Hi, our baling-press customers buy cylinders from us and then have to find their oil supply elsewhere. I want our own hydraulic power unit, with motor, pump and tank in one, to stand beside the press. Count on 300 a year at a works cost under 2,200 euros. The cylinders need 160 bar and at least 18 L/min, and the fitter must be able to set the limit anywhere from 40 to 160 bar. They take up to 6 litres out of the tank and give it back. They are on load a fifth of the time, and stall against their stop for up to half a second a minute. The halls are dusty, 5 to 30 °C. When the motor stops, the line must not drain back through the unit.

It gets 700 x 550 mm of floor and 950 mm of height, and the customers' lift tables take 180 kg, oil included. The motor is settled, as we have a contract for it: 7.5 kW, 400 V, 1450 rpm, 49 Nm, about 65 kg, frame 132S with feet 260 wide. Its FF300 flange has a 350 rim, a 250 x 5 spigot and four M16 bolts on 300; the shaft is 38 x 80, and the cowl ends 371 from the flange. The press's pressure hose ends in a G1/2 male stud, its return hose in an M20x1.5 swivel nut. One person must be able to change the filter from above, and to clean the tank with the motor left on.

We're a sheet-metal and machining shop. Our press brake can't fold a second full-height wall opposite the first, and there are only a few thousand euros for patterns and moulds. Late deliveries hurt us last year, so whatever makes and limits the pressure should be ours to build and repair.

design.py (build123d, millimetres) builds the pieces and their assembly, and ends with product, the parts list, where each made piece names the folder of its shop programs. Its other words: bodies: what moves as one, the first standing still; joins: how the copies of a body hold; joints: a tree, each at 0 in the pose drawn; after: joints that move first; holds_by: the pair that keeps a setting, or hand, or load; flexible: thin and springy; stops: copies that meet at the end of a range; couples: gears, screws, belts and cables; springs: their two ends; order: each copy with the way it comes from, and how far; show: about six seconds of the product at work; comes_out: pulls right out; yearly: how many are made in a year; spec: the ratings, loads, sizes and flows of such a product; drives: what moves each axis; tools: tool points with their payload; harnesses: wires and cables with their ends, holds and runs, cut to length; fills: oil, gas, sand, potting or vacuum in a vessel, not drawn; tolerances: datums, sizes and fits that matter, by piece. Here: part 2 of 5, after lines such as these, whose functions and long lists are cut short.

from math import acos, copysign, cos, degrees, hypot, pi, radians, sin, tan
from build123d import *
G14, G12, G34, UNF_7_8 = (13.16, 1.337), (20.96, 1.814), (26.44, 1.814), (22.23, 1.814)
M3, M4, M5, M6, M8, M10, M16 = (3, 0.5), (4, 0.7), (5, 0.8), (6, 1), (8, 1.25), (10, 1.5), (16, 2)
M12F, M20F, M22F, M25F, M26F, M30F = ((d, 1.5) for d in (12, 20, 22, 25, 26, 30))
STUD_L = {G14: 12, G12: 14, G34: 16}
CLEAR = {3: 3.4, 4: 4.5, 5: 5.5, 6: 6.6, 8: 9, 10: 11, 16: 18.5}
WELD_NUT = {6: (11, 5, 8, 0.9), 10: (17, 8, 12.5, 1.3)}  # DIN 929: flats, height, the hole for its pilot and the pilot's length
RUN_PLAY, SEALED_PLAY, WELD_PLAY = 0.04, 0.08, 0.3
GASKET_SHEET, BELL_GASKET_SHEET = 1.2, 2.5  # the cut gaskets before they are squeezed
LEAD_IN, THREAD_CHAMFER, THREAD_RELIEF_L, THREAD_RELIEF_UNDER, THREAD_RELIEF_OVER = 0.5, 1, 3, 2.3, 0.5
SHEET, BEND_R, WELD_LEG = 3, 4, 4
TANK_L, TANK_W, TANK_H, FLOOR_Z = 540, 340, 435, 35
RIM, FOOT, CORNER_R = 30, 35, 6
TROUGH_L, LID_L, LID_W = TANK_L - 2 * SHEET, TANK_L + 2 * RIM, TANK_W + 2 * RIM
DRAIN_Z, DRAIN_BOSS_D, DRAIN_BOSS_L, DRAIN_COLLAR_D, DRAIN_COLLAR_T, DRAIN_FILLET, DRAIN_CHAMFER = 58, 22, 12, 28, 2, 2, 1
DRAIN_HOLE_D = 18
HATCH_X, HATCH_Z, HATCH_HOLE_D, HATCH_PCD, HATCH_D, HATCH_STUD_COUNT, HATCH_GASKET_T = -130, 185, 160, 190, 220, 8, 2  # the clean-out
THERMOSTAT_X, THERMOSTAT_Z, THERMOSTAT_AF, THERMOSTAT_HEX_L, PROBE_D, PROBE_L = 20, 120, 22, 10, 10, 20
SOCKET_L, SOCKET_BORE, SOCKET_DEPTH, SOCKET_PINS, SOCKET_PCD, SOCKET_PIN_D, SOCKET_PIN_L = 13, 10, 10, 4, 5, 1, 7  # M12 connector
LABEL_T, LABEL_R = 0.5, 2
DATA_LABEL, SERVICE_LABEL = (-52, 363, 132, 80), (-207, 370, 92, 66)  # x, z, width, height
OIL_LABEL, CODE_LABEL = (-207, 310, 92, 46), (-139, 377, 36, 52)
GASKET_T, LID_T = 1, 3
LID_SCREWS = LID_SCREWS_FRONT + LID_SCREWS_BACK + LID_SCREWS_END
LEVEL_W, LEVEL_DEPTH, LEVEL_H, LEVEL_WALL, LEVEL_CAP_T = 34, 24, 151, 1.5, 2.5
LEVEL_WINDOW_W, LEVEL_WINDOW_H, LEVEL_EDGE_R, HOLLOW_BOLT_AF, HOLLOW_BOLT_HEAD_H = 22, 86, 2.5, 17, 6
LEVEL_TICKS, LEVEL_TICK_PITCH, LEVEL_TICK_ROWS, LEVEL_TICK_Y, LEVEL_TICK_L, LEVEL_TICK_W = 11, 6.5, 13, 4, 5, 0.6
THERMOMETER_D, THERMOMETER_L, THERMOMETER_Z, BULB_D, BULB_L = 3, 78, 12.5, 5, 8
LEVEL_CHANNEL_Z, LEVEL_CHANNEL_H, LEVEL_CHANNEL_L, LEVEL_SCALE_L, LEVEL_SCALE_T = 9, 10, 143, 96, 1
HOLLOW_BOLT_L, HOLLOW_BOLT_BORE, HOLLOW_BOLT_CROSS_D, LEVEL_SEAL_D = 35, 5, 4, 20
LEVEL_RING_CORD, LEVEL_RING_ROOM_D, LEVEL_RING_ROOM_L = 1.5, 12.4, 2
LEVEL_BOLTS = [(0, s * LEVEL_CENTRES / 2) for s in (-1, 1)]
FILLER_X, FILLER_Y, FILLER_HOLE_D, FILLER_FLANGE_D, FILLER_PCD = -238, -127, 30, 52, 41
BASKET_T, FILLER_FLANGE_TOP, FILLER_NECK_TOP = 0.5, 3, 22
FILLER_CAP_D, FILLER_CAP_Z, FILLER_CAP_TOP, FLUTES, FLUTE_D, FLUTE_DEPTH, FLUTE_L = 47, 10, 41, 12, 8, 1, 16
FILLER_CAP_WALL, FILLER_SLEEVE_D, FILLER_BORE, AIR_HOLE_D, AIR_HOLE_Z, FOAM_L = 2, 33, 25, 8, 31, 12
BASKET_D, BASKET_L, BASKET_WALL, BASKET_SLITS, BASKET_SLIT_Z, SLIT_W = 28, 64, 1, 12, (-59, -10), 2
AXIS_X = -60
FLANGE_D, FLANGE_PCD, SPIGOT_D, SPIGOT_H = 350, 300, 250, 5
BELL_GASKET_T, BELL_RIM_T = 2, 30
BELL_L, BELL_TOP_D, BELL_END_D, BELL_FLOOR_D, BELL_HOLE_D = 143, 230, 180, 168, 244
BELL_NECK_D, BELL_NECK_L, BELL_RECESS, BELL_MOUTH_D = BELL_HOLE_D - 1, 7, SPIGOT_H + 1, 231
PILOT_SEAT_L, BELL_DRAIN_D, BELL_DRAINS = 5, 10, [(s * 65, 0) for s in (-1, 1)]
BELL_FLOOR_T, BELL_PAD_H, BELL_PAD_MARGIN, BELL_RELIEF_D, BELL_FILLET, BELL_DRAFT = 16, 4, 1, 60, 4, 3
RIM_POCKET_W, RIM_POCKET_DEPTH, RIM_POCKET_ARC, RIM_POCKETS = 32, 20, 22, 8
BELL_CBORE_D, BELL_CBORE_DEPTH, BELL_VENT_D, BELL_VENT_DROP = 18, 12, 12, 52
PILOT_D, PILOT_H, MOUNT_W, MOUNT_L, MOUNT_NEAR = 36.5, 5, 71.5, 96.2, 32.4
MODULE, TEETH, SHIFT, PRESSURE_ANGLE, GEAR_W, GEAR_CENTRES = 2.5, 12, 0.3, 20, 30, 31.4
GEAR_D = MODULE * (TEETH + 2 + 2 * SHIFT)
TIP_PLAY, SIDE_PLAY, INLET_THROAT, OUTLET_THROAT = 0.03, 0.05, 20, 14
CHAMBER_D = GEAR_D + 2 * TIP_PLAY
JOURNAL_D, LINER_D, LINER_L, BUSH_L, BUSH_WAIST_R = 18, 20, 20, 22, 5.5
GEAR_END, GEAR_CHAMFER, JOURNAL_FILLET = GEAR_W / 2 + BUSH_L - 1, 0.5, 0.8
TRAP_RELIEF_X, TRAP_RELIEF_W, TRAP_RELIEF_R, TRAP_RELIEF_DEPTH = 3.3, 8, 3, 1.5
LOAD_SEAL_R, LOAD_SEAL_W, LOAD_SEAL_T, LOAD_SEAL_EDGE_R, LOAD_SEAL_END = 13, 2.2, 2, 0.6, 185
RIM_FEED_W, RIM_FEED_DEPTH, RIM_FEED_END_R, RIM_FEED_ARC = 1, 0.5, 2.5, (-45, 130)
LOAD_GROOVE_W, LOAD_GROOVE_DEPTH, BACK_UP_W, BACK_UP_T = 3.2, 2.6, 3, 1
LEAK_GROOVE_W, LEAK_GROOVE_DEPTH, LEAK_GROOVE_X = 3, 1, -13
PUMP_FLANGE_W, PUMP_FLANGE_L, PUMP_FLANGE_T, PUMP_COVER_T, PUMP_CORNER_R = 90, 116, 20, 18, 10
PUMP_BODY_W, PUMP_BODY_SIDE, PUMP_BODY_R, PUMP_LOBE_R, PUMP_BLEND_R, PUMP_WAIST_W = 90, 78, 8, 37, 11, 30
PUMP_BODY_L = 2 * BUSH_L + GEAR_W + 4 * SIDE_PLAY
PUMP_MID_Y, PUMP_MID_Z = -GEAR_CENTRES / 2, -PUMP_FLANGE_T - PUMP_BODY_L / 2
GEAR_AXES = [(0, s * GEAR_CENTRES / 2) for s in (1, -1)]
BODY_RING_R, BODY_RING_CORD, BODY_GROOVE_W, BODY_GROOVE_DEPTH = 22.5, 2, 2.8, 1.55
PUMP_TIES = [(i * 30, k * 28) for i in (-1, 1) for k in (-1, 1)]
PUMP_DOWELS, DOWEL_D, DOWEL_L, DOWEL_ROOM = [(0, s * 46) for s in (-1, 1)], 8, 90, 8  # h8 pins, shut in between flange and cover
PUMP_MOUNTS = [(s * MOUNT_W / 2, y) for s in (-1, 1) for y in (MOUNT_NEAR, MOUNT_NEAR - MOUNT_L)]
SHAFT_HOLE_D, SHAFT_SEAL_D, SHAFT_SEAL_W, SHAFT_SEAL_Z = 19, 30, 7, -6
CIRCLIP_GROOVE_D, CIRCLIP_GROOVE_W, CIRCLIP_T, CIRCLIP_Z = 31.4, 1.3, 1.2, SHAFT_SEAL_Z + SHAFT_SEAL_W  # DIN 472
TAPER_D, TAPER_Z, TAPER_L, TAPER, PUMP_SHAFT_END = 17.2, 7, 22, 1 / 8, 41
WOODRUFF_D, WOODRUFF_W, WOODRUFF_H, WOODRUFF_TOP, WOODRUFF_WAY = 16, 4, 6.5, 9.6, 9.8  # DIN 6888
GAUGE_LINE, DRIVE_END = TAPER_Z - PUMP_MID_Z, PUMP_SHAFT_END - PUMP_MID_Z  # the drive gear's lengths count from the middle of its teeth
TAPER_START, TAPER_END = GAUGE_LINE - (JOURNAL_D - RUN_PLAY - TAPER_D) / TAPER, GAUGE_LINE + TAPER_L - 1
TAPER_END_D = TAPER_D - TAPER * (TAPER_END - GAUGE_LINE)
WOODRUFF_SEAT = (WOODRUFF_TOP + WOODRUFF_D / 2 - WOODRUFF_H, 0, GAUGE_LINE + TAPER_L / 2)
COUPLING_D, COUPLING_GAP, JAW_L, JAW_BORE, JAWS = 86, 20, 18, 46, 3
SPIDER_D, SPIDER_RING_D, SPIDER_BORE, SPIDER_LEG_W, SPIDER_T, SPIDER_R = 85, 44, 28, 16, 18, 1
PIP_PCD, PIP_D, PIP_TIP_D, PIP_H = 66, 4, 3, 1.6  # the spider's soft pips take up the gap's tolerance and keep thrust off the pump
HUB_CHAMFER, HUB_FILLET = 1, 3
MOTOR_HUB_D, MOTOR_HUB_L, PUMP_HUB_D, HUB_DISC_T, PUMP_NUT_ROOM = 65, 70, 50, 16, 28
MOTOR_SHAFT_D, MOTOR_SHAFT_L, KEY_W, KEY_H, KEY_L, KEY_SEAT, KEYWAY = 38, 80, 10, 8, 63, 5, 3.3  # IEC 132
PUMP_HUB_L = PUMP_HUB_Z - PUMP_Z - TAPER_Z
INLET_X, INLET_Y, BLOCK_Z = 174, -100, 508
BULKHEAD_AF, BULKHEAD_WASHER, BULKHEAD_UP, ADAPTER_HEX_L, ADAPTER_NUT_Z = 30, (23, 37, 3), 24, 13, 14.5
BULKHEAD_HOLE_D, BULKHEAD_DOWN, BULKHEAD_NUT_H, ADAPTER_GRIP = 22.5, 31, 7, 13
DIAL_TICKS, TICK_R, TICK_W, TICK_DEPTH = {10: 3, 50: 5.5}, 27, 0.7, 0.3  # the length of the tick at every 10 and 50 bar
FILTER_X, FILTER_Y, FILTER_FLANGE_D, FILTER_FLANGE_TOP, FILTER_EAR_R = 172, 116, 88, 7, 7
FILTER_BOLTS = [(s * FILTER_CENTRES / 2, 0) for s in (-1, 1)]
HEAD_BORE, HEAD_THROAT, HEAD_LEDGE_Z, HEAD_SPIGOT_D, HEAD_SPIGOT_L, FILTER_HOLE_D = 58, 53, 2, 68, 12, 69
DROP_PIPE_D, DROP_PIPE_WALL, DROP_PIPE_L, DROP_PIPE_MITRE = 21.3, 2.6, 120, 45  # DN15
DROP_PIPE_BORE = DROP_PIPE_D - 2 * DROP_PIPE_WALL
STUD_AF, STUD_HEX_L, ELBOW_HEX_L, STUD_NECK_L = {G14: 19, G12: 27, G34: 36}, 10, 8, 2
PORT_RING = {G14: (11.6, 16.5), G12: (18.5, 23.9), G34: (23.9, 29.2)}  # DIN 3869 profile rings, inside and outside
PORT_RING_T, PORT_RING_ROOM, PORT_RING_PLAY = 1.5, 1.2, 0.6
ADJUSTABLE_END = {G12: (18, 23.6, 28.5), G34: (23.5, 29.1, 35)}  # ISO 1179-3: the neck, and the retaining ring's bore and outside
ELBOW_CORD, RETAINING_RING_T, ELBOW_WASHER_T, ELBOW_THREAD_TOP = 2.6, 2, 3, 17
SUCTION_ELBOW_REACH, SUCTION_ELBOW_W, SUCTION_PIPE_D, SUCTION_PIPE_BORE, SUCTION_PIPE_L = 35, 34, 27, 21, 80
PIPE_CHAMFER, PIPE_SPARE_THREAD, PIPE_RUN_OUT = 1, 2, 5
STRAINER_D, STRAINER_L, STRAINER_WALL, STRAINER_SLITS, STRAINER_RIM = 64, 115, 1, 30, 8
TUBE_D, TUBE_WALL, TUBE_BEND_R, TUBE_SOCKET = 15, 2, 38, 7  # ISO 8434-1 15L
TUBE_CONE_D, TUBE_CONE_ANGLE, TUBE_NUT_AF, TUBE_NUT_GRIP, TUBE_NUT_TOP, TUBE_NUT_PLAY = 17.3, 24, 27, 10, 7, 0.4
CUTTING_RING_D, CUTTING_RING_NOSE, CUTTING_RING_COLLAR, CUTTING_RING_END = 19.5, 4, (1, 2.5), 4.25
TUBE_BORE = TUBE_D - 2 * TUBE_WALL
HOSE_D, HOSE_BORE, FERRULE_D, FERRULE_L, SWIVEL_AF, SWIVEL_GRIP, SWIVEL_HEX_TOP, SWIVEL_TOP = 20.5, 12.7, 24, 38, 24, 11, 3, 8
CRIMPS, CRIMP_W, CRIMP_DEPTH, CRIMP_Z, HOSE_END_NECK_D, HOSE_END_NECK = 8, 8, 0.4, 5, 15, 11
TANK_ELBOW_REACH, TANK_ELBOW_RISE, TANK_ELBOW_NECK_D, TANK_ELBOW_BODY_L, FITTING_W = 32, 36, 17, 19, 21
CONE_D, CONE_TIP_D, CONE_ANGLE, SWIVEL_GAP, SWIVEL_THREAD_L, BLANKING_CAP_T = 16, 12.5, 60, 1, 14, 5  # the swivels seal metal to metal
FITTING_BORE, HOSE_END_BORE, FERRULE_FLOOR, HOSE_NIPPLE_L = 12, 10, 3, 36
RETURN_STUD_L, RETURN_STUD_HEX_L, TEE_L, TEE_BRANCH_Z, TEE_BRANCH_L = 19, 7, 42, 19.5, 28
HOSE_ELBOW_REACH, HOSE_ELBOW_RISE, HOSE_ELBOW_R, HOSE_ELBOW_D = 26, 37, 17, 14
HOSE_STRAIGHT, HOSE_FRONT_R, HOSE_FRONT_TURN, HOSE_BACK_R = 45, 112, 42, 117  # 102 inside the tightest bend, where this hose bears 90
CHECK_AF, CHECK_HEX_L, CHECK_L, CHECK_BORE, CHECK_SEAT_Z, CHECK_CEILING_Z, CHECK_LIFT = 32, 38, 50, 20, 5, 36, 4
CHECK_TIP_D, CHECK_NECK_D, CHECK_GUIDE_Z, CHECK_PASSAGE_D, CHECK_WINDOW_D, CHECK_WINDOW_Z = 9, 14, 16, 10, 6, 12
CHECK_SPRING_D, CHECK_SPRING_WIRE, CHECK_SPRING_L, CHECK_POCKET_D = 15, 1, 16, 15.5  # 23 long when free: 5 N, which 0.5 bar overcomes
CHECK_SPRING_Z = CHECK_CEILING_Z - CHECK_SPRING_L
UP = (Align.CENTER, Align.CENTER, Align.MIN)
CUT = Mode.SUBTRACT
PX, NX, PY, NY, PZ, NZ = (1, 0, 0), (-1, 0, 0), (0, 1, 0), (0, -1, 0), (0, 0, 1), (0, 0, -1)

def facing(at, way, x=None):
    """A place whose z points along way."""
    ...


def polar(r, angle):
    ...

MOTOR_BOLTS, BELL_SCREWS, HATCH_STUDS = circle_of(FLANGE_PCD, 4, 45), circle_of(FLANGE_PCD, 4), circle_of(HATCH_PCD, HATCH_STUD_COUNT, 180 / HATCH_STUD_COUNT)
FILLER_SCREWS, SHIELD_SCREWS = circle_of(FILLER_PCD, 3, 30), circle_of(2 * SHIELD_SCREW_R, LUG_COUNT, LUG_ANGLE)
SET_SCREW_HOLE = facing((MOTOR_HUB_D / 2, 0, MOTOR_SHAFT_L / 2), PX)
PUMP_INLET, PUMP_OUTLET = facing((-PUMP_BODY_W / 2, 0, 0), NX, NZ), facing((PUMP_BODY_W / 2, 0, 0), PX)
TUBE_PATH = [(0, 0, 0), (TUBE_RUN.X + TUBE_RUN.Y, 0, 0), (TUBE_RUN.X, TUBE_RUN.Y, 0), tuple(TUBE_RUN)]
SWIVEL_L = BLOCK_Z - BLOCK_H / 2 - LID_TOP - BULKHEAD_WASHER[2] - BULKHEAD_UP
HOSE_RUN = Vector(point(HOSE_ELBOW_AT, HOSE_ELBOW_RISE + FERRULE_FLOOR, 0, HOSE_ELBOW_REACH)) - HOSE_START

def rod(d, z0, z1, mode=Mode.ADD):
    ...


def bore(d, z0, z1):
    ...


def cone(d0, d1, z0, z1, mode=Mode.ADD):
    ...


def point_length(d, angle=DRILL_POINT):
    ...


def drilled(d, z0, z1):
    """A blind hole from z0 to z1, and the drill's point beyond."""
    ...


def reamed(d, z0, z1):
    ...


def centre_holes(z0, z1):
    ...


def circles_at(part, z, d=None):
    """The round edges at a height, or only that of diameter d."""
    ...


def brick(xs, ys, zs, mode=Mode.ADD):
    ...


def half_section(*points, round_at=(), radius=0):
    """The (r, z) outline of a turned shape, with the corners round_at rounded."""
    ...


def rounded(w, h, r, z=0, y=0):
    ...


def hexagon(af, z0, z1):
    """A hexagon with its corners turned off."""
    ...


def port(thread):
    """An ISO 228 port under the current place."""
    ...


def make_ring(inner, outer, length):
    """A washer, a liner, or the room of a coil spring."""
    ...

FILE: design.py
def make_drain_boss():
    with BuildPart() as p:
        rod(DRAIN_BOSS_D, 0, DRAIN_BOSS_L)
        chamfer(p.edges().sort_by(Axis.Z)[-1], DRAIN_CHAMFER)
        rod(DRAIN_COLLAR_D, 0, DRAIN_COLLAR_T)  # keeps the weld away from the thread
        fillet(circles_at(p, DRAIN_COLLAR_T, DRAIN_BOSS_D), DRAIN_FILLET)
        rod(DRAIN_HOLE_D - WELD_PLAY, -SHEET, 0)
        bore(G14[0], -SHEET, DRAIN_BOSS_L)  # G1/4 port
    return p.part


def hatch_disc(hole_d):
    with BuildSketch() as outline:
        Circle(HATCH_D / 2)
        with Locations(*HATCH_STUDS):
            Circle(hole_d / 2, mode=CUT)
    return outline.sketch


def make_clean_out_cover():
    """Behind it a hand reaches the strainer, the floor and the pump's tube nut while the lid stays on."""
    with BuildPart() as p:
        extrude(hatch_disc(CLEAR[6]), SHEET)
    return p.part


def make_clean_out_gasket():
    with BuildPart() as p:
        extrude(hatch_disc(CLEAR[8]), BELL_GASKET_SHEET)
        bore(HATCH_HOLE_D, 0, BELL_GASKET_SHEET)
    return p.part


def make_oil_thermostat():
    """A bimetal switch in a brass probe, with an M12 connector."""
    top = THERMOSTAT_HEX_L + SOCKET_L
    with BuildPart() as p:
        rod(PROBE_D, -STUD_L[G14] - PROBE_L, 0)
        rod(G14[0], -STUD_L[G14], 0)
        add(hexagon(THERMOSTAT_AF, 0, THERMOSTAT_HEX_L))
        rod(M12F[0], THERMOSTAT_HEX_L, top)
        bore(SOCKET_BORE, top - SOCKET_DEPTH, top)
        with PolarLocations(SOCKET_PCD / 2, SOCKET_PINS):
            rod(SOCKET_PIN_D, top - SOCKET_DEPTH, top - SOCKET_DEPTH + SOCKET_PIN_L)
    return p.part


def make_label(width, height):
    with BuildPart() as p:
        extrude(rounded(width, height, LABEL_R), LABEL_T)
    return p.part


def make_data_label():
    return make_label(*DATA_LABEL[2:])


def make_service_label():
    return make_label(*SERVICE_LABEL[2:])


def make_oil_label():
    return make_label(*OIL_LABEL[2:])


def make_code_label():
    return make_label(*CODE_LABEL[2:])


def make_lid_gasket():
    with BuildPart() as p:
        with BuildSketch():
            RectangleRounded(LID_L, LID_W, CORNER_R)
            RectangleRounded(TANK_L + 2 * BEND_R, TANK_W + 2 * BEND_R, CORNER_R, mode=CUT)
            with Locations(*LID_SCREWS):
                Circle(CLEAR[6] / 2, mode=CUT)
        extrude(amount=GASKET_SHEET)
    return p.part


def make_lid():
    with BuildPart() as p:
        with BuildSketch():
            RectangleRounded(LID_L, LID_W, CORNER_R)
            with Locations(*LID_SCREWS):
                Circle(CLEAR[6] / 2, mode=CUT)
            with Locations((AXIS_X, 0)):
                Circle(BELL_HOLE_D / 2, mode=CUT)
                with Locations(*BELL_SCREWS):
                    Circle(WELD_NUT[10][2] / 2, mode=CUT)
            with Locations((FILTER_X, FILTER_Y)):
                Circle(FILTER_HOLE_D / 2, mode=CUT)
                with Locations(*FILTER_BOLTS):
                    Circle(WELD_NUT[6][2] / 2, mode=CUT)
            with Locations((FILLER_X, FILLER_Y)):
                Circle(FILLER_HOLE_D / 2, mode=CUT)
                with Locations(*FILLER_SCREWS):
                    Circle(M4[0] / 2, mode=CUT)
            with Locations((INLET_X, INLET_Y)):
                Circle(BULKHEAD_HOLE_D / 2, mode=CUT)
        extrude(amount=LID_T)
    return p.part


# ---------------------------------------------------------------- level gauge (bought)

def level_gauge_plan():
    """The gauge's section: flat on the wall, rounded at the front."""
    with BuildSketch(Plane.XZ) as plan:
        Rectangle(LEVEL_W, LEVEL_DEPTH, align=(Align.CENTER, Align.MIN))
        fillet(plan.vertices().group_by(Axis.Y)[-1], LEVEL_EDGE_R)
    return plan.sketch


def make_level_frame():
    inside = LEVEL_W / 2 - LEVEL_WALL
    with BuildPart() as p:
        extrude(level_gauge_plan(), LEVEL_H / 2, both=True)
        brick((-inside, inside), (-LEVEL_H, LEVEL_H), (0, LEVEL_DEPTH - LEVEL_WALL), CUT)
        with BuildSketch():
            SlotOverall(LEVEL_WINDOW_H, LEVEL_W, rotation=90)
            Rectangle(LEVEL_WINDOW_W, LEVEL_H, mode=Mode.INTERSECT)
            with Locations(*LEVEL_BOLTS):
                Circle(CLEAR[10] / 2)
        extrude(amount=LEVEL_DEPTH, mode=CUT)
    return p.part


def make_level_cap():
    with BuildPart() as p:
        extrude(level_gauge_plan(), LEVEL_CAP_T / 2, both=True)
    return p.part


def make_sight_tube():
    front = LEVEL_DEPTH - LEVEL_WALL
    with BuildPart() as p:
        extrude(rounded(LEVEL_W - 2 * LEVEL_WALL, LEVEL_H, 4, LEVEL_WALL), front - LEVEL_WALL)
        extrude(rounded(LEVEL_WINDOW_W, LEVEL_CHANNEL_L, 6, LEVEL_CHANNEL_Z), LEVEL_CHANNEL_H, mode=CUT)
        with Locations(*LEVEL_BOLTS):
            bore(M10[0] + 0.1, 0, front)
            bore(LEVEL_RING_ROOM_D, front - LEVEL_RING_ROOM_L, front)
    return p.part


def make_level_scale():
    with BuildPart() as p:
        Box(LEVEL_WINDOW_W - 1, LEVEL_SCALE_L, LEVEL_SCALE_T, align=UP)
        with Locations((0, LEVEL_TICK_Y, LEVEL_SCALE_T)), GridLocations(LEVEL_TICK_ROWS, LEVEL_TICK_PITCH, 2, LEVEL_TICKS):  # a tick every 10 degrees
            Box(LEVEL_TICK_L, LEVEL_TICK_W, 2 * TICK_DEPTH, mode=CUT)
    return p.part


def make_thermometer():
    with BuildPart() as p:
        rod(THERMOMETER_D, 0, THERMOMETER_L)
        rod(BULB_D, 0, BULB_L)
        fillet(p.edges().sort_by(Axis.Z)[0], 2)
    return p.part


def make_hollow_bolt():
    channel = LEVEL_CHANNEL_Z + LEVEL_CHANNEL_H / 2 - LEVEL_DEPTH
    with BuildPart() as p:
        add(hexagon(HOLLOW_BOLT_AF, 0, HOLLOW_BOLT_HEAD_H))
        rod(M10[0], -HOLLOW_BOLT_L, 0)
        drilled(HOLLOW_BOLT_BORE, -HOLLOW_BOLT_L, channel + HOLLOW_BOLT_BORE / 2)
        with Locations(facing((0, 0, channel), PY)):
            bore(HOLLOW_BOLT_CROSS_D, -M10[0], M10[0])
    return p.part


# ---------------------------------------------------------------- filler breather (bought)

def filler_flange(z):
    with BuildSketch(Plane.XY.offset(z)) as outline:
        Circle(FILLER_FLANGE_D / 2)
        with Locations(*FILLER_SCREWS):
            Circle(CLEAR[4] / 2, mode=CUT)
    return outline.sketch


def make_filler_gasket():
    with BuildPart() as p:
        extrude(filler_flange(0), GASKET_T)
        bore(FILLER_HOLE_D, 0, GASKET_T)
    return p.part


def make_filler_basket():
    with BuildPart() as p:
        extrude(filler_flange(GASKET_T), BASKET_T)
        rod(BASKET_D, -BASKET_L, GASKET_T)
        bore(BASKET_D - 2 * BASKET_WALL, BASKET_WALL - BASKET_L, GASKET_T + BASKET_T)
        with PolarLocations(BASKET_D / 2, BASKET_SLITS):
            brick((-SLIT_W, SLIT_W), (-SLIT_W / 2, SLIT_W / 2), BASKET_SLIT_Z, CUT)
    return p.part


def make_filler_neck():
    with BuildPart() as p:
        extrude(filler_flange(FILLER_FLANGE_TOP), GASKET_T + BASKET_T - FILLER_FLANGE_TOP)
        rod(M30F[0], FILLER_FLANGE_TOP, FILLER_NECK_TOP)
        bore(FILLER_BORE, 0, FILLER_NECK_TOP)
    return p.part


def make_filler_cap():
    ceiling = FILLER_CAP_TOP - FILLER_CAP_WALL
    with BuildPart() as p:
        rod(FILLER_CAP_D, FILLER_CAP_Z, FILLER_CAP_TOP)
        fillet(p.edges().sort_by(Axis.Z)[-1], 2.5)
        with PolarLocations((FILLER_CAP_D + FLUTE_D) / 2 - FLUTE_DEPTH, FLUTES, 180 / FLUTES):  # finger flutes
            bore(FLUTE_D, FILLER_CAP_TOP - FLUTE_L, FILLER_CAP_TOP)
        bore(FILLER_CAP_D - 2 * FILLER_CAP_WALL, FILLER_CAP_Z, ceiling)
        rod(FILLER_SLEEVE_D, FILLER_CAP_Z, ceiling)
        bore(M30F[0], FILLER_CAP_Z, FILLER_NECK_TOP)
        bore(FILLER_BORE, FILLER_NECK_TOP, ceiling)
        with Locations(facing((0, 0, AIR_HOLE_Z), PX), facing((0, 0, AIR_HOLE_Z), PY)):
            Cylinder(AIR_HOLE_D / 2, FILLER_SLEEVE_D + 1, mode=CUT)
    return p.part


# ---------------------------------------------------------------- bell housing and coupling

def make_bell_gasket():
    with BuildPart() as p:
        with BuildSketch():
            Circle(FLANGE_D / 2)
            Circle(BELL_HOLE_D / 2, mode=CUT)
            with Locations(*BELL_SCREWS):
                Circle(CLEAR[10] / 2, mode=CUT)
        extrude(amount=BELL_GASKET_SHEET)
    return p.part


def bell_section():
    """Rim, neck, cone and floor. The neck centres the housing in the lid."""
    neck, under, floor = -BELL_RIM_T - BELL_NECK_L, BELL_PAD_H - BELL_L, BELL_FLOOR_T - BELL_L
    return half_section(
        (0, under), (BELL_END_D / 2, under), (BELL_TOP_D / 2, neck), (BELL_NECK_D / 2, neck), (BELL_NECK_D / 2, -BELL_RIM_T),
        (FLANGE_D / 2, -BELL_RIM_T), (FLANGE_D / 2, 0), (SPIGOT_D / 2, 0), (SPIGOT_D / 2, -BELL_RECESS), (BELL_MOUTH_D / 2, -BELL_RECESS),
        (BELL_FLOOR_D / 2, floor), (0, floor), round_at=(1, 2, 10), radius=BELL_FILLET)


def pump_pad():
    margin = 2 * BELL_PAD_MARGIN
    return rounded(PUMP_FLANGE_W + margin, PUMP_FLANGE_L + margin, PUMP_CORNER_R + BELL_PAD_MARGIN, BELL_PAD_H - BELL_L, PUMP_MID_Y)


def rim_pocket():
    """The rim is cored out between its bolts, down to the thickness of the wall."""
    with BuildPart(mode=Mode.PRIVATE) as p:
        with BuildSketch(Plane.XY.offset(-RIM_POCKET_DEPTH)):
            SlotArc(Edge.make_circle(FLANGE_PCD / 2, start_angle=-RIM_POCKET_ARC / 2, end_angle=RIM_POCKET_ARC / 2), RIM_POCKET_W)
        extrude(amount=BELL_RIM_T, dir=PZ, taper=-BELL_DRAFT)
        fillet(p.edges().group_by(Axis.Z)[0], BELL_FILLET)
    return p.part


def bell_casting(pad_h):
    with BuildPart(mode=Mode.PRIVATE) as p:
        revolve(bell_section(), Axis.Z)
        extrude(pump_pad(), pad_h, dir=NZ, taper=BELL_DRAFT)
        under = p.faces().filter_by(Plane.XY).sort_by(Axis.Z)[1]
        fillet(under.inner_wires()[0].edges(), BELL_FILLET / 2)
    return p.part


def make_bell_housing():
    floor = BELL_FLOOR_T - BELL_L
    with BuildPart() as p:
        add(bell_casting(BELL_PAD_H))
        bore(PILOT_D, -BELL_L, floor)  # group 2 pump mount
        bore(BELL_RELIEF_D, PILOT_SEAT_L - BELL_L, floor)
        chamfer(circles_at(p, 0) + circles_at(p, -BELL_RIM_T, FLANGE_D) + circles_at(p, -BELL_L, PILOT_D), LEAD_IN)
        with PolarLocations(0, RIM_POCKETS, 180 / RIM_POCKETS):
            add(rim_pocket(), mode=CUT)
        with Locations(*PUMP_MOUNTS):
            bore(M8[0], -BELL_L, floor)
        with Locations(*MOTOR_BOLTS):  # FF300 flange
            bore(M16[0], -BELL_RIM_T, 0)
        with Locations(*BELL_SCREWS):
            CounterBoreHole(CLEAR[10] / 2, BELL_CBORE_D / 2, BELL_CBORE_DEPTH, BELL_RIM_T)
        with Locations(facing((0, 0, -BELL_VENT_DROP), PX)):  # vents into the tank, above the oil
            bore(BELL_VENT_D, 0, BELL_TOP_D / 2)
        with Locations(*BELL_DRAINS):  # what passes the shaft seal or the vent runs back into the tank
            bore(BELL_DRAIN_D, -BELL_L, floor)
    return p.part


def jaws():
    """Every second sector that the spider's legs leave of the coupling's ring."""
    with BuildSketch() as outline:
        Circle(COUPLING_D / 2)
        Circle(JAW_BORE / 2, mode=CUT)
        with PolarLocations(COUPLING_D / 2, 2 * JAWS, 90 / JAWS):
            Rectangle(COUPLING_D, SPIDER_LEG_W, mode=CUT)
        with PolarLocations(0, JAWS, 180 / JAWS):
            Polygon((0, 0), polar(COUPLING_D, -90 / JAWS), polar(COUPLING_D, 90 / JAWS), align=None, mode=CUT)
    return outline.sketch


def make_motor_hub():
    with BuildPart() as p:
        rod(COUPLING_D, 0, HUB_DISC_T)
        rod(MOTOR_HUB_D, 0, MOTOR_HUB_L)
        bore(MOTOR_SHAFT_D, 0, MOTOR_HUB_L)
        fillet(circles_at(p, HUB_DISC_T, MOTOR_HUB_D), HUB_FILLET)
        chamfer(circles_at(p, MOTOR_HUB_L) + circles_at(p, HUB_DISC_T, COUPLING_D), HUB_CHAMFER)
        extrude(jaws(), JAW_L, dir=NZ)
        chamfer(p.edges().group_by(Axis.Z)[0], HUB_CHAMFER)  # leads the jaws into the spider
        brick((0, MOTOR_SHAFT_D / 2 + KEYWAY), (-KEY_W / 2, KEY_W / 2), (0, MOTOR_HUB_L), CUT)  # keyed hub 38
        with Locations(SET_SCREW_HOLE):
            bore(M8[0], 0, -MOTOR_HUB_D / 2)
    return p.part


def make_pump_hub():
    seat = TAPER_L - PUMP_HUB_L
    with BuildPart() as p:
        rod(COUPLING_D, -HUB_DISC_T, 0)
        rod(PUMP_HUB_D, -PUMP_HUB_L, 0)
        fillet(circles_at(p, -HUB_DISC_T, PUMP_HUB_D), HUB_FILLET)
        chamfer(circles_at(p, -PUMP_HUB_L) + circles_at(p, -HUB_DISC_T, COUPLING_D), HUB_CHAMFER)
        extrude(jaws().rotate(Axis.Z, 180 / JAWS), JAW_L, dir=PZ)
        chamfer(p.edges().group_by(Axis.Z)[-1], HUB_CHAMFER)
        bore(PUMP_NUT_ROOM, seat, 0)
        cone(TAPER_D, TAPER_D - TAPER * TAPER_L, -PUMP_HUB_L, seat, CUT)  # taper 1 in 8
        brick((0, WOODRUFF_WAY), (-WOODRUFF_W / 2, WOODRUFF_W / 2), (-PUMP_HUB_L, seat), CUT)
    return p.part


def make_spider():
    with BuildPart() as p:
        with BuildSketch() as star:
            Circle(SPIDER_RING_D / 2)
            with PolarLocations(COUPLING_D / 4, 2 * JAWS, 90 / JAWS):
                Rectangle(COUPLING_D / 2, SPIDER_LEG_W)
            Circle(SPIDER_D / 2, mode=Mode.INTERSECT)
            fillet([v for v in star.vertices() if abs(v.Y) > SPIDER_R], SPIDER_R)
            Circle(SPIDER_BORE / 2, mode=CUT)
        extrude(amount=SPIDER_T)
        with PolarLocations(PIP_PCD / 2, 2 * JAWS, 90 / JAWS):
            cone(PIP_D, PIP_TIP_D, SPIDER_T, SPIDER_T + PIP_H)
    return p.part


# ---------------------------------------------------------------- gear pump

def gear_outline():
    """Involute teeth, one of them on +x, with the hob's round root between them."""
    alpha = radians(PRESSURE_ANGLE)
    base, tip = MODULE * TEETH / 2 * cos(alpha), GEAR_D / 2
    root, step = tip - 2.25 * MODULE, 360 / TEETH

    def half_tooth(r):
        roll = acos(base / r)
        return degrees((pi / 2 + 2 * SHIFT * tan(alpha)) / TEETH + tan(alpha) - alpha - tan(roll) + roll)

    radii = [base + (tip - base) * (k / 5) ** 1.5 for k in range(6)]
    with BuildSketch() as outline:
        with BuildLine():
            for k in range(TEETH):
                middle = k * step
                flanks = [[polar(r, middle + side * half_tooth(r)) for r in radii] for side in (-1, 1)]
                for side, flank in zip((-1, 1), flanks):
                    Spline(*flank)
                    TangentArc(flank[0], polar(root, middle + side * 0.43 * step), tangent=-Vector(flank[0]))
                ThreePointArc(flanks[0][-1], polar(tip, middle), flanks[1][-1])
                ThreePointArc(*(polar(root, middle + share * step) for share in (0.43, 0.5, 0.57)))
        make_face()
    return outline.sketch


def journal_roots(gear):
    return [e for e in gear.edges().filter_by(GeomType.CIRCLE) if e.is_closed and abs(e.arc_center.Z) < GEAR_W / 2 + 1]


def make_driven_gear():
    with BuildPart() as p:
        rod(JOURNAL_D - RUN_PLAY, -GEAR_END, GEAR_END)
        chamfer(p.edges().filter_by(GeomType.CIRCLE), GEAR_CHAMFER)
        extrude(gear_outline(), GEAR_W / 2, both=True)
        fillet(journal_roots(p), JOURNAL_FILLET)
        centre_holes(-GEAR_END, GEAR_END)
    return p.part


def make_drive_gear():
    with BuildPart() as p:
        rod(JOURNAL_D - RUN_PLAY, -GEAR_END, TAPER_START)
        chamfer(circles_at(p, -GEAR_END), GEAR_CHAMFER)
        cone(JOURNAL_D - RUN_PLAY, TAPER_END_D, TAPER_START, TAPER_END)  # group 2 shaft, taper 1 in 8
        rod(M12F[0] - THREAD_RELIEF_UNDER, TAPER_END, TAPER_END + THREAD_RELIEF_L)
        rod(M12F[0], TAPER_END + THREAD_RELIEF_L, DRIVE_END)
        chamfer(circles_at(p, DRIVE_END), THREAD_CHAMFER)
        extrude(gear_outline(), GEAR_W / 2, both=True)
        fillet(journal_roots(p), JOURNAL_FILLET)
        centre_holes(-GEAR_END, DRIVE_END)
        with Locations(facing(WOODRUFF_SEAT, PY)):
            Cylinder(WOODRUFF_D / 2, WOODRUFF_W, mode=CUT)
    return p.part


def pump_outline(z):
    with BuildSketch(Plane.XY.offset(z)) as outline:
        RectangleRounded(PUMP_BODY_W, PUMP_BODY_SIDE, PUMP_BODY_R)
        with Locations(*GEAR_AXES):
            Circle(PUMP_LOBE_R)
        fillet([v for v in outline.vertices() if abs(v.X) < PUMP_BODY_W / 2 - PUMP_BODY_R - 1], PUMP_BLEND_R)
    return outline.sketch


def body_ring_band(width, z):
    with BuildSketch(Plane.XY.offset(z)) as band:
        SlotCenterToCenter(GEAR_CENTRES, 2 * BODY_RING_R + width, rotation=90)
        SlotCenterToCenter(GEAR_CENTRES, 2 * BODY_RING_R - width, rotation=90, mode=CUT)
    return band.sketch


def gear_chambers():
    with BuildSketch() as outline:
        with Locations(*GEAR_AXES):
            Circle(CHAMBER_D / 2)
        Rectangle(PUMP_WAIST_W, GEAR_CENTRES)  # oil passes the bush blocks' waists to their backs
    return outline.sketch


def make_pump_body():
    end = PUMP_BODY_L / 2
    with BuildPart() as p:
        extrude(pump_outline(-end), PUMP_BODY_L)
        extrude(gear_chambers(), end, both=True, mode=CUT)
        with Locations(*PUMP_TIES):
            bore(CLEAR[10], -end, end)
        with Locations(*PUMP_DOWELS):
            bore(DOWEL_D, -end, end)
        for side in (-1, 1):
            extrude(body_ring_band(BODY_GROOVE_W, side * end), -side * BODY_GROOVE_DEPTH, mode=CUT)
        for place, thread, throat in ((PUMP_INLET, G34, INLET_THROAT), (PUMP_OUTLET, G12, OUTLET_THROAT)):  # G3/4 inlet, G1/2 outlet
            with Locations(place):
                port(thread)
                bore(throat, 0, -PUMP_BODY_W / 2)
    return p.part


def pump_flange_outline():
    return rounded(PUMP_FLANGE_W, PUMP_FLANGE_L, PUMP_CORNER_R, 0, PUMP_MID_Y)


def make_pump_flange():
    with BuildPart() as p:
        extrude(pump_flange_outline(), -PUMP_FLANGE_T)
        rod(PILOT_D - RUN_PLAY, 0, PILOT_H)  # group 2 pump face
        bore(SHAFT_HOLE_D, -PUMP_FLANGE_T, 0)
        bore(SHAFT_SEAL_D, SHAFT_SEAL_Z, PILOT_H)
        chamfer(circles_at(p, PILOT_H), LEAD_IN)
        bore(CIRCLIP_GROOVE_D, CIRCLIP_Z, CIRCLIP_Z + CIRCLIP_GROOVE_W)
        with Locations(*PUMP_MOUNTS):
            bore(CLEAR[8], -PUMP_FLANGE_T, 0)
        with Locations((0, PUMP_MID_Y, -PUMP_FLANGE_T)):
            with Locations(*PUMP_TIES):
                bore(M10[0], 0, PUMP_FLANGE_T)
            with Locations(*PUMP_DOWELS):
                reamed(DOWEL_D, 0, DOWEL_ROOM)
    return p.part


def make_pump_cover():
    with BuildPart() as p:
        extrude(pump_outline(0), PUMP_COVER_T)
        with Locations(*PUMP_TIES):
            bore(CLEAR[10], 0, PUMP_COVER_T)
        with Locations(*PUMP_DOWELS):
            reamed(DOWEL_D, 0, DOWEL_ROOM)
    return p.part


def figure_eight():
    with BuildSketch(mode=Mode.PRIVATE) as outline:
        with Locations(*GEAR_AXES):
            Circle(GEAR_D / 2)
        fillet(outline.vertices().filter_by_position(Axis.Y, -1, 1), BUSH_WAIST_R)
    return outline.sketch


def figure_three(width, z):
    """The band that fences outlet pressure in behind a bush block: round both journals, and out to the rim."""
    with BuildSketch(Plane.XY.offset(z)) as band:
        with Locations(GEAR_AXES[0]):
            Circle(LOAD_SEAL_R + width / 2)
            Circle(LOAD_SEAL_R - width / 2, mode=CUT)
            Polygon((0, 0), polar(GEAR_D, LOAD_SEAL_END), (0, -GEAR_D), align=None, mode=CUT)
            for angle in (LOAD_SEAL_END, -90):
                with PolarLocations((LOAD_SEAL_R + GEAR_D / 2) / 2, 1, angle):
                    SlotCenterToCenter(GEAR_D / 2 - LOAD_SEAL_R, width)
        split(bisect_by=Plane.XZ, keep=Keep.BOTTOM)
        mirror(about=Plane.XZ)
    return band.sketch


def trap_reliefs():
    """They free the oil that is trapped between meshing teeth."""
    with BuildSketch() as outline:
        with PolarLocations(TRAP_RELIEF_X + GEAR_D / 4, 2):
            RectangleRounded(GEAR_D / 2, TRAP_RELIEF_W, TRAP_RELIEF_R)
    return outline.sketch


def rim_feed_paths():
    """The middle lines of the steps that lead outlet pressure round the tooth spaces, so that the last two teeth do the sealing."""
    arc = Pos(GEAR_AXES[0]) * Edge.make_circle(GEAR_D / 2 - RIM_FEED_W + RIM_FEED_END_R, Plane.XY, *RIM_FEED_ARC)
    return [arc, arc.mirror(Plane.XZ)]


def make_bush_block():
    """Outlet pressure bears on 980 mm2 of its back and on 900 of its face, and holds it on the gears with 1.3 kN at 160 bar."""
    feeds = rim_feed_paths()
    with BuildPart() as p:
        extrude(figure_eight(), BUSH_L)
        with Locations(*GEAR_AXES):
            bore(LINER_D, 0, BUSH_L)
        chamfer(circles_at(p, 0, LINER_D), LEAD_IN)
        extrude(figure_three(LOAD_GROOVE_W, BUSH_L), LOAD_GROOVE_DEPTH, dir=NZ, mode=CUT)
        with BuildSketch(Plane.XY.offset(BUSH_L)):  # oil that has passed the bearings drains to the inlet, and unloads the shaft seal
            for axis in GEAR_AXES:
                SlotArc(Edge.make_line(axis, (LEAK_GROOVE_X, 0)), LEAK_GROOVE_W)
        extrude(amount=LEAK_GROOVE_DEPTH, dir=NZ, mode=CUT)
        extrude(trap_reliefs(), TRAP_RELIEF_DEPTH, mode=CUT)
        with BuildSketch():
            for path in feeds:
                SlotArc(path, 2 * RIM_FEED_END_R)
        extrude(amount=RIM_FEED_DEPTH, dir=PZ, mode=CUT)
    return p.part


def make_pressure_seal():
    with BuildPart() as p:
        extrude(figure_three(LOAD_SEAL_W, 0), LOAD_SEAL_T, dir=PZ)
        fillet(p.edges().group_by(Axis.Z)[0], LOAD_SEAL_EDGE_R)  # the bead that seals on the groove's floor
        extrude(figure_eight(), LOAD_SEAL_T, mode=Mode.INTERSECT)
    return p.part


def make_back_up_strip():
    """It lies on the pressure seal and bridges the gap behind the bush block, so that the rubber is not driven into it."""
    with BuildPart() as p:
        extrude(figure_three(BACK_UP_W, 0), BACK_UP_T, dir=PZ)
        extrude(figure_eight(), BACK_UP_T, mode=Mode.INTERSECT)
    return p.part


def make_body_ring():
    with BuildPart() as p:
        with BuildSketch(mode=Mode.PRIVATE) as track:
            SlotCenterToCenter(GEAR_CENTRES, 2 * BODY_RING_R, rotation=90)
        path = track.wire()
        with BuildSketch(Plane(path @ 0, z_dir=path % 0)):
            Circle(BODY_RING_CORD / 2)
        sweep(path=path)
    return p.part


# ---------------------------------------------------------------- lines and fittings

def make_suction_pipe():
    with BuildPart() as p:
        rod(G34[0], 0, SUCTION_PIPE_L)
        chamfer(p.edges().filter_by(GeomType.CIRCLE), PIPE_CHAMFER)
        rod(SUCTION_PIPE_D, STUD_L[G34] + PIPE_RUN_OUT, SUCTION_PIPE_L - STUD_L[G34] - PIPE_RUN_OUT)
        bore(SUCTION_PIPE_BORE, 0, SUCTION_PIPE_L)
    return p.part


def make_drop_pipe():
    with BuildPart() as p:
        rod(G12[0], 0, DROP_PIPE_L)
        chamfer(circles_at(p, 0), PIPE_CHAMFER)
        rod(DROP_PIPE_D, STUD_L[G12] + PIPE_RUN_OUT, DROP_PIPE_L + DROP_PIPE_D)
        bore(DROP_PIPE_BORE, 0, DROP_PIPE_L + DROP_PIPE_D)
        split(bisect_by=Plane(Pos(0, 0, DROP_PIPE_L) * Rot(0, DROP_PIPE_MITRE, 0)), keep=Keep.BOTTOM)  # the mitre turns the oil toward the end wall
    return p.part


def make_pressure_tube():
    with BuildPart() as p:
        with BuildLine():
            FilletPolyline(*TUBE_PATH, radius=TUBE_BEND_R)
        with BuildSketch(Plane.YZ):
            Circle(TUBE_D / 2)
            Circle(TUBE_D / 2 - TUBE_WALL, mode=CUT)
        sweep()
    return p.part


def sealed_stud(thread, hex_l, turn=0):
    """An ISO 1179-2 stud end: its profile ring sits on a neck, in a recess under the hexagon."""
    neck, ring = PORT_RING[thread]
    add(hexagon(STUD_AF[thread], 0, hex_l), rotation=(0, 0, turn))
    bore(ring + PORT_RING_PLAY, 0, PORT_RING_ROOM)
    rod(neck, -STUD_NECK_L, PORT_RING_ROOM)
    rod(thread[0], -STUD_L[thread], -STUD_NECK_L)


def adjustable_stud(thread):
    """An ISO 1179-3 stud end: it is run in, turned back to point the right way, and then locked and sealed by its nut."""
    rod(thread[0], -STUD_L[thread], -STUD_NECK_L)
    rod(ADJUSTABLE_END[thread][0], -STUD_NECK_L, ELBOW_WASHER_T + STUD_NECK_L)
    rod(thread[0], ELBOW_WASHER_T + STUD_NECK_L, ELBOW_THREAD_TOP)


def tube_socket(z, way):
    """The 24 degree cone at z, and the stop for the tube."""
    bore(TUBE_D, z, z + way * TUBE_SOCKET)
    cone(TUBE_CONE_D, TUBE_D, z, z + way * point_length(TUBE_CONE_D - TUBE_D, TUBE_CONE_ANGLE), CUT)

def cone_seat(z):
    """The 60 degree seat in the end of a male thread."""
    cone(CONE_D, 0, z, z - point_length(CONE_D, CONE_ANGLE), CUT)


def swivel_socket(thread, z, way, grip=SWIVEL_GRIP):
    """The thread of a swivel nut, and the nose that it draws into a 60 degree seat at z."""
    floor = z - way * SWIVEL_GAP
    bore(thread[0], floor, z + way * grip)
    rod(CONE_D, floor, z)
    cone(CONE_D, CONE_TIP_D, z, z + way * point_length(CONE_D - CONE_TIP_D, CONE_ANGLE))


def make_port_ring(thread):
    return make_ring(*PORT_RING[thread], PORT_RING_T)


def make_elbow_washer(thread):
    """The back-up washer of an adjustable stud end, with the ring that keeps the O-ring in."""
    neck, room, outside = ADJUSTABLE_END[thread]
    with BuildPart() as p:
        add(make_ring(neck, outside, ELBOW_WASHER_T))
        bore(room, 0, RETAINING_RING_T)
    return p.part


def make_suction_elbow():
    reach = SUCTION_ELBOW_REACH
    with BuildPart() as p:
        adjustable_stud(G34)
        rod(G34[0], ELBOW_THREAD_TOP, reach)
        with Locations((0, 0, reach)):
            Box(SUCTION_ELBOW_W, SUCTION_ELBOW_W, SUCTION_ELBOW_W)
        with Locations(facing((reach, 0, reach), PX)):
            rod(SUCTION_ELBOW_W - 1, -reach, 0)
            port(G34)
            bore(SUCTION_PIPE_BORE, 0, -reach - SUCTION_PIPE_BORE / 2)
        bore(INLET_THROAT, -STUD_L[G34], reach)
    return p.part


def make_strainer():
    ceiling = STUD_L[G34] + PIPE_SPARE_THREAD
    with BuildPart() as p:
        add(hexagon(STUD_AF[G34], 0, STUD_L[G34]))
        rod(STRAINER_D, STUD_L[G34], STRAINER_L)
        bore(STRAINER_D - 2 * STRAINER_WALL, ceiling, STRAINER_L - STRAINER_WALL)
        bore(G34[0], 0, ceiling)
        with PolarLocations(STRAINER_D / 2, STRAINER_SLITS):
            brick((-SLIT_W, SLIT_W), (-SLIT_W / 2, SLIT_W / 2), (STUD_L[G34] + STRAINER_RIM, STRAINER_L - STRAINER_RIM), CUT)
    return p.part


def make_check_valve():
    with BuildPart() as p:  # its two halves are drawn as one
        sealed_stud(G12, STUD_NECK_L + CHECK_SEAT_Z)
        add(hexagon(CHECK_AF, STUD_NECK_L, CHECK_HEX_L))
        rod(M22F[0], CHECK_HEX_L, CHECK_L)
        bore(TUBE_BORE, -STUD_L[G12], CHECK_L)
        bore(CHECK_BORE, CHECK_SEAT_Z, CHECK_CEILING_Z)
        tube_socket(CHECK_L, -1)
    return p.part


def make_check_poppet():
    """Oil passes its 90 degree cone, enters by four windows and leaves through the spring."""
    tip, neck = (CHECK_SEAT_Z + (d - TUBE_BORE) / 2 for d in (CHECK_TIP_D, CHECK_NECK_D))
    end = CHECK_CEILING_Z - CHECK_LIFT
    with BuildPart() as p:
        cone(CHECK_TIP_D, CHECK_NECK_D, tip, neck)
        rod(CHECK_NECK_D, neck, CHECK_GUIDE_Z)
        rod(CHECK_BORE - SEALED_PLAY, CHECK_GUIDE_Z, end)
        bore(CHECK_POCKET_D, CHECK_SPRING_Z, end)
        drilled(CHECK_PASSAGE_D, end, CHECK_WINDOW_Z - CHECK_WINDOW_D / 2 - LEAD_IN)
        with Locations(facing((0, 0, CHECK_WINDOW_Z), PX), facing((0, 0, CHECK_WINDOW_Z), PY)):
            bore(CHECK_WINDOW_D, -CHECK_NECK_D, CHECK_NECK_D)
    return p.part


def make_cutting_ring():
    flare = 2 * tan(radians(TUBE_CONE_ANGLE / 2))
    front, back = CUTTING_RING_COLLAR
    with BuildPart() as p:
        cone(TUBE_CONE_D - flare * CUTTING_RING_NOSE, TUBE_CONE_D + flare * front, -CUTTING_RING_NOSE, front)
        rod(CUTTING_RING_D, front, CUTTING_RING_END)
        chamfer(circles_at(p, CUTTING_RING_END), CUTTING_RING_END - back)
        bore(TUBE_D, -CUTTING_RING_NOSE, CUTTING_RING_END)
    return p.part


def make_tube_nut():
    room, hole = CUTTING_RING_D + TUBE_NUT_PLAY, TUBE_D + TUBE_NUT_PLAY
    shoulder = CUTTING_RING_COLLAR[1] - TUBE_NUT_PLAY / 2
    with BuildPart() as p:
        add(hexagon(TUBE_NUT_AF, -TUBE_NUT_GRIP, TUBE_NUT_TOP))
        bore(M22F[0], -TUBE_NUT_GRIP, SWIVEL_GAP)
        bore(room, SWIVEL_GAP, shoulder)
        cone(room, hole, shoulder, shoulder + (room - hole) / 2, CUT)  # drives the cutting ring into its cone
        bore(hole, shoulder, TUBE_NUT_TOP)
    return p.part


def make_bulkhead():
    with BuildPart() as p:
        rod(M22F[0], -BULKHEAD_DOWN, 0)
        add(hexagon(BULKHEAD_AF, 0, STUD_HEX_L))
        rod(G12[0], STUD_HEX_L, BULKHEAD_UP)
        bore(TUBE_BORE, -BULKHEAD_DOWN, BULKHEAD_UP)
        tube_socket(-BULKHEAD_DOWN, 1)
        cone_seat(BULKHEAD_UP)
    return p.part


def make_swivel_adapter():
    end = SWIVEL_L + ADAPTER_GRIP
    with BuildPart() as p:
        sealed_stud(G12, ADAPTER_HEX_L)
        rod(G12[0], ADAPTER_HEX_L, ADAPTER_NUT_Z)
        add(hexagon(STUD_AF[G12], ADAPTER_NUT_Z, end))
        swivel_socket(G12, SWIVEL_L, 1, ADAPTER_GRIP)
        bore(TUBE_BORE, -STUD_L[G12], end)
    return p.part


def make_tank_elbow():
    reach, side = TANK_ELBOW_REACH, FITTING_W / 2
    with BuildPart() as p:
        brick((-side, TANK_ELBOW_BODY_L), (-side, side), (reach - side, reach + side))
        fillet(p.edges(), 3)
        adjustable_stud(G12)
        rod(TANK_ELBOW_NECK_D, ELBOW_THREAD_TOP, reach)
        with Locations(facing((0, 0, reach), PX)):
            rod(TANK_ELBOW_NECK_D, 0, TANK_ELBOW_RISE)
            rod(M20F[0], TANK_ELBOW_RISE - SWIVEL_THREAD_L, TANK_ELBOW_RISE)
            bore(FITTING_BORE, -FITTING_BORE / 2, TANK_ELBOW_RISE)
            cone_seat(TANK_ELBOW_RISE)
        bore(TUBE_BORE, -STUD_L[G12], reach)
    return p.part


def make_return_stud():
    """Its hexagon turns clear of the lid; the tee, which could not, goes on by a swivel nut."""
    with BuildPart() as p:
        sealed_stud(G12, RETURN_STUD_HEX_L, 30)
        rod(M20F[0], RETURN_STUD_HEX_L, RETURN_STUD_L)
        bore(FITTING_BORE, -STUD_L[G12], RETURN_STUD_L)
        cone_seat(RETURN_STUD_L)
    return p.part


def make_return_tee():
    with BuildPart() as p:
        add(swivel_nut())
        rod(TANK_ELBOW_NECK_D, SWIVEL_TOP, TEE_BRANCH_Z)
        rod(M20F[0], TEE_BRANCH_Z, TEE_L)
        with Locations(facing((0, 0, TEE_BRANCH_Z), PX)):
            Box(FITTING_W, FITTING_W, FITTING_W)
            rod(M20F[0], FITTING_W / 2, TEE_BRANCH_L)
            bore(TUBE_BORE, 0, TEE_BRANCH_L)
            cone_seat(TEE_BRANCH_L)
        bore(FITTING_BORE, SWIVEL_TOP, TEE_L)
        cone_seat(TEE_L)
    return p.part


def make_blanking_cap():
    with BuildPart() as p:
        add(hexagon(SWIVEL_AF, -SWIVEL_GRIP, BLANKING_CAP_T))
        swivel_socket(M20F, 0, -1)
    return p.part


def swivel_nut():
    with BuildPart(mode=Mode.PRIVATE) as p:
        add(hexagon(SWIVEL_AF, -SWIVEL_GRIP, SWIVEL_HEX_TOP))
        rod(SWIVEL_AF - 1, SWIVEL_HEX_TOP, SWIVEL_TOP)
        fillet(p.edges().sort_by(Axis.Z)[-1], 2)
        swivel_socket(M20F, 0, -1)
        bore(HOSE_END_BORE, -SWIVEL_GRIP, SWIVEL_TOP)
    return p.part


def ferrule():
    """A sleeve that is crimped on eight sides, and the nipple inside it."""
    with BuildPart(mode=Mode.PRIVATE) as p:
        rod(FERRULE_D, 0, FERRULE_L)
        chamfer(p.edges().sort_by(Axis.Z)[0], 1.5)
        with PolarLocations(FERRULE_D / 2, CRIMPS, 180 / CRIMPS):
            brick((-CRIMP_DEPTH, CRIMP_DEPTH), (-CRIMP_W / 2, CRIMP_W / 2), (CRIMP_Z, FERRULE_L), CUT)
        bore(HOSE_D, FERRULE_FLOOR, FERRULE_L)
        rod(HOSE_BORE, FERRULE_FLOOR, HOSE_NIPPLE_L)
        bore(HOSE_END_BORE, 0, FERRULE_L)
    return p.part


def make_hose_end():
    with BuildPart() as p:
        add(swivel_nut())
        rod(HOSE_END_NECK_D, SWIVEL_TOP, HOSE_END_NECK)
        bore(HOSE_END_BORE, SWIVEL_TOP, HOSE_END_NECK)
        add(Pos(0, 0, HOSE_END_NECK) * ferrule())
    return p.part


def make_hose_elbow():
    with BuildPart() as p:
        with BuildLine(Plane.XZ):
            FilletPolyline((0, SWIVEL_TOP), (0, HOSE_ELBOW_REACH), (HOSE_ELBOW_RISE, HOSE_ELBOW_REACH), radius=HOSE_ELBOW_R)
        with BuildSketch(Plane.XY.offset(SWIVEL_TOP)):
            Circle(HOSE_ELBOW_D / 2)
            Circle(HOSE_END_BORE / 2, mode=CUT)
        sweep()
        add(swivel_nut())
        add(facing((HOSE_ELBOW_RISE, 0, HOSE_ELBOW_REACH), PX) * ferrule())
    return p.part


def make_hose():
    span = hypot(HOSE_RUN.X, HOSE_RUN.Y)
    crown_r = HOSE_FRONT_R + (span - HOSE_FRONT_R - HOSE_BACK_R) / cos(radians(HOSE_FRONT_TURN))
    with BuildPart() as p:
        with BuildLine(Plane.XZ):
            run = Line((0, 0), (0, HOSE_STRAIGHT))
            for r, turn in ((HOSE_FRONT_R, HOSE_FRONT_TURN), (crown_r, 90 - HOSE_FRONT_TURN), (HOSE_BACK_R, 90)):
                run = JernArc(run @ 1, run % 1, r, -turn)
            Line(run @ 1, (span, HOSE_RUN.Z))
        with BuildSketch():
            Circle(HOSE_D / 2)
            Circle(HOSE_BORE / 2, mode=CUT)
        sweep()
    return p.part
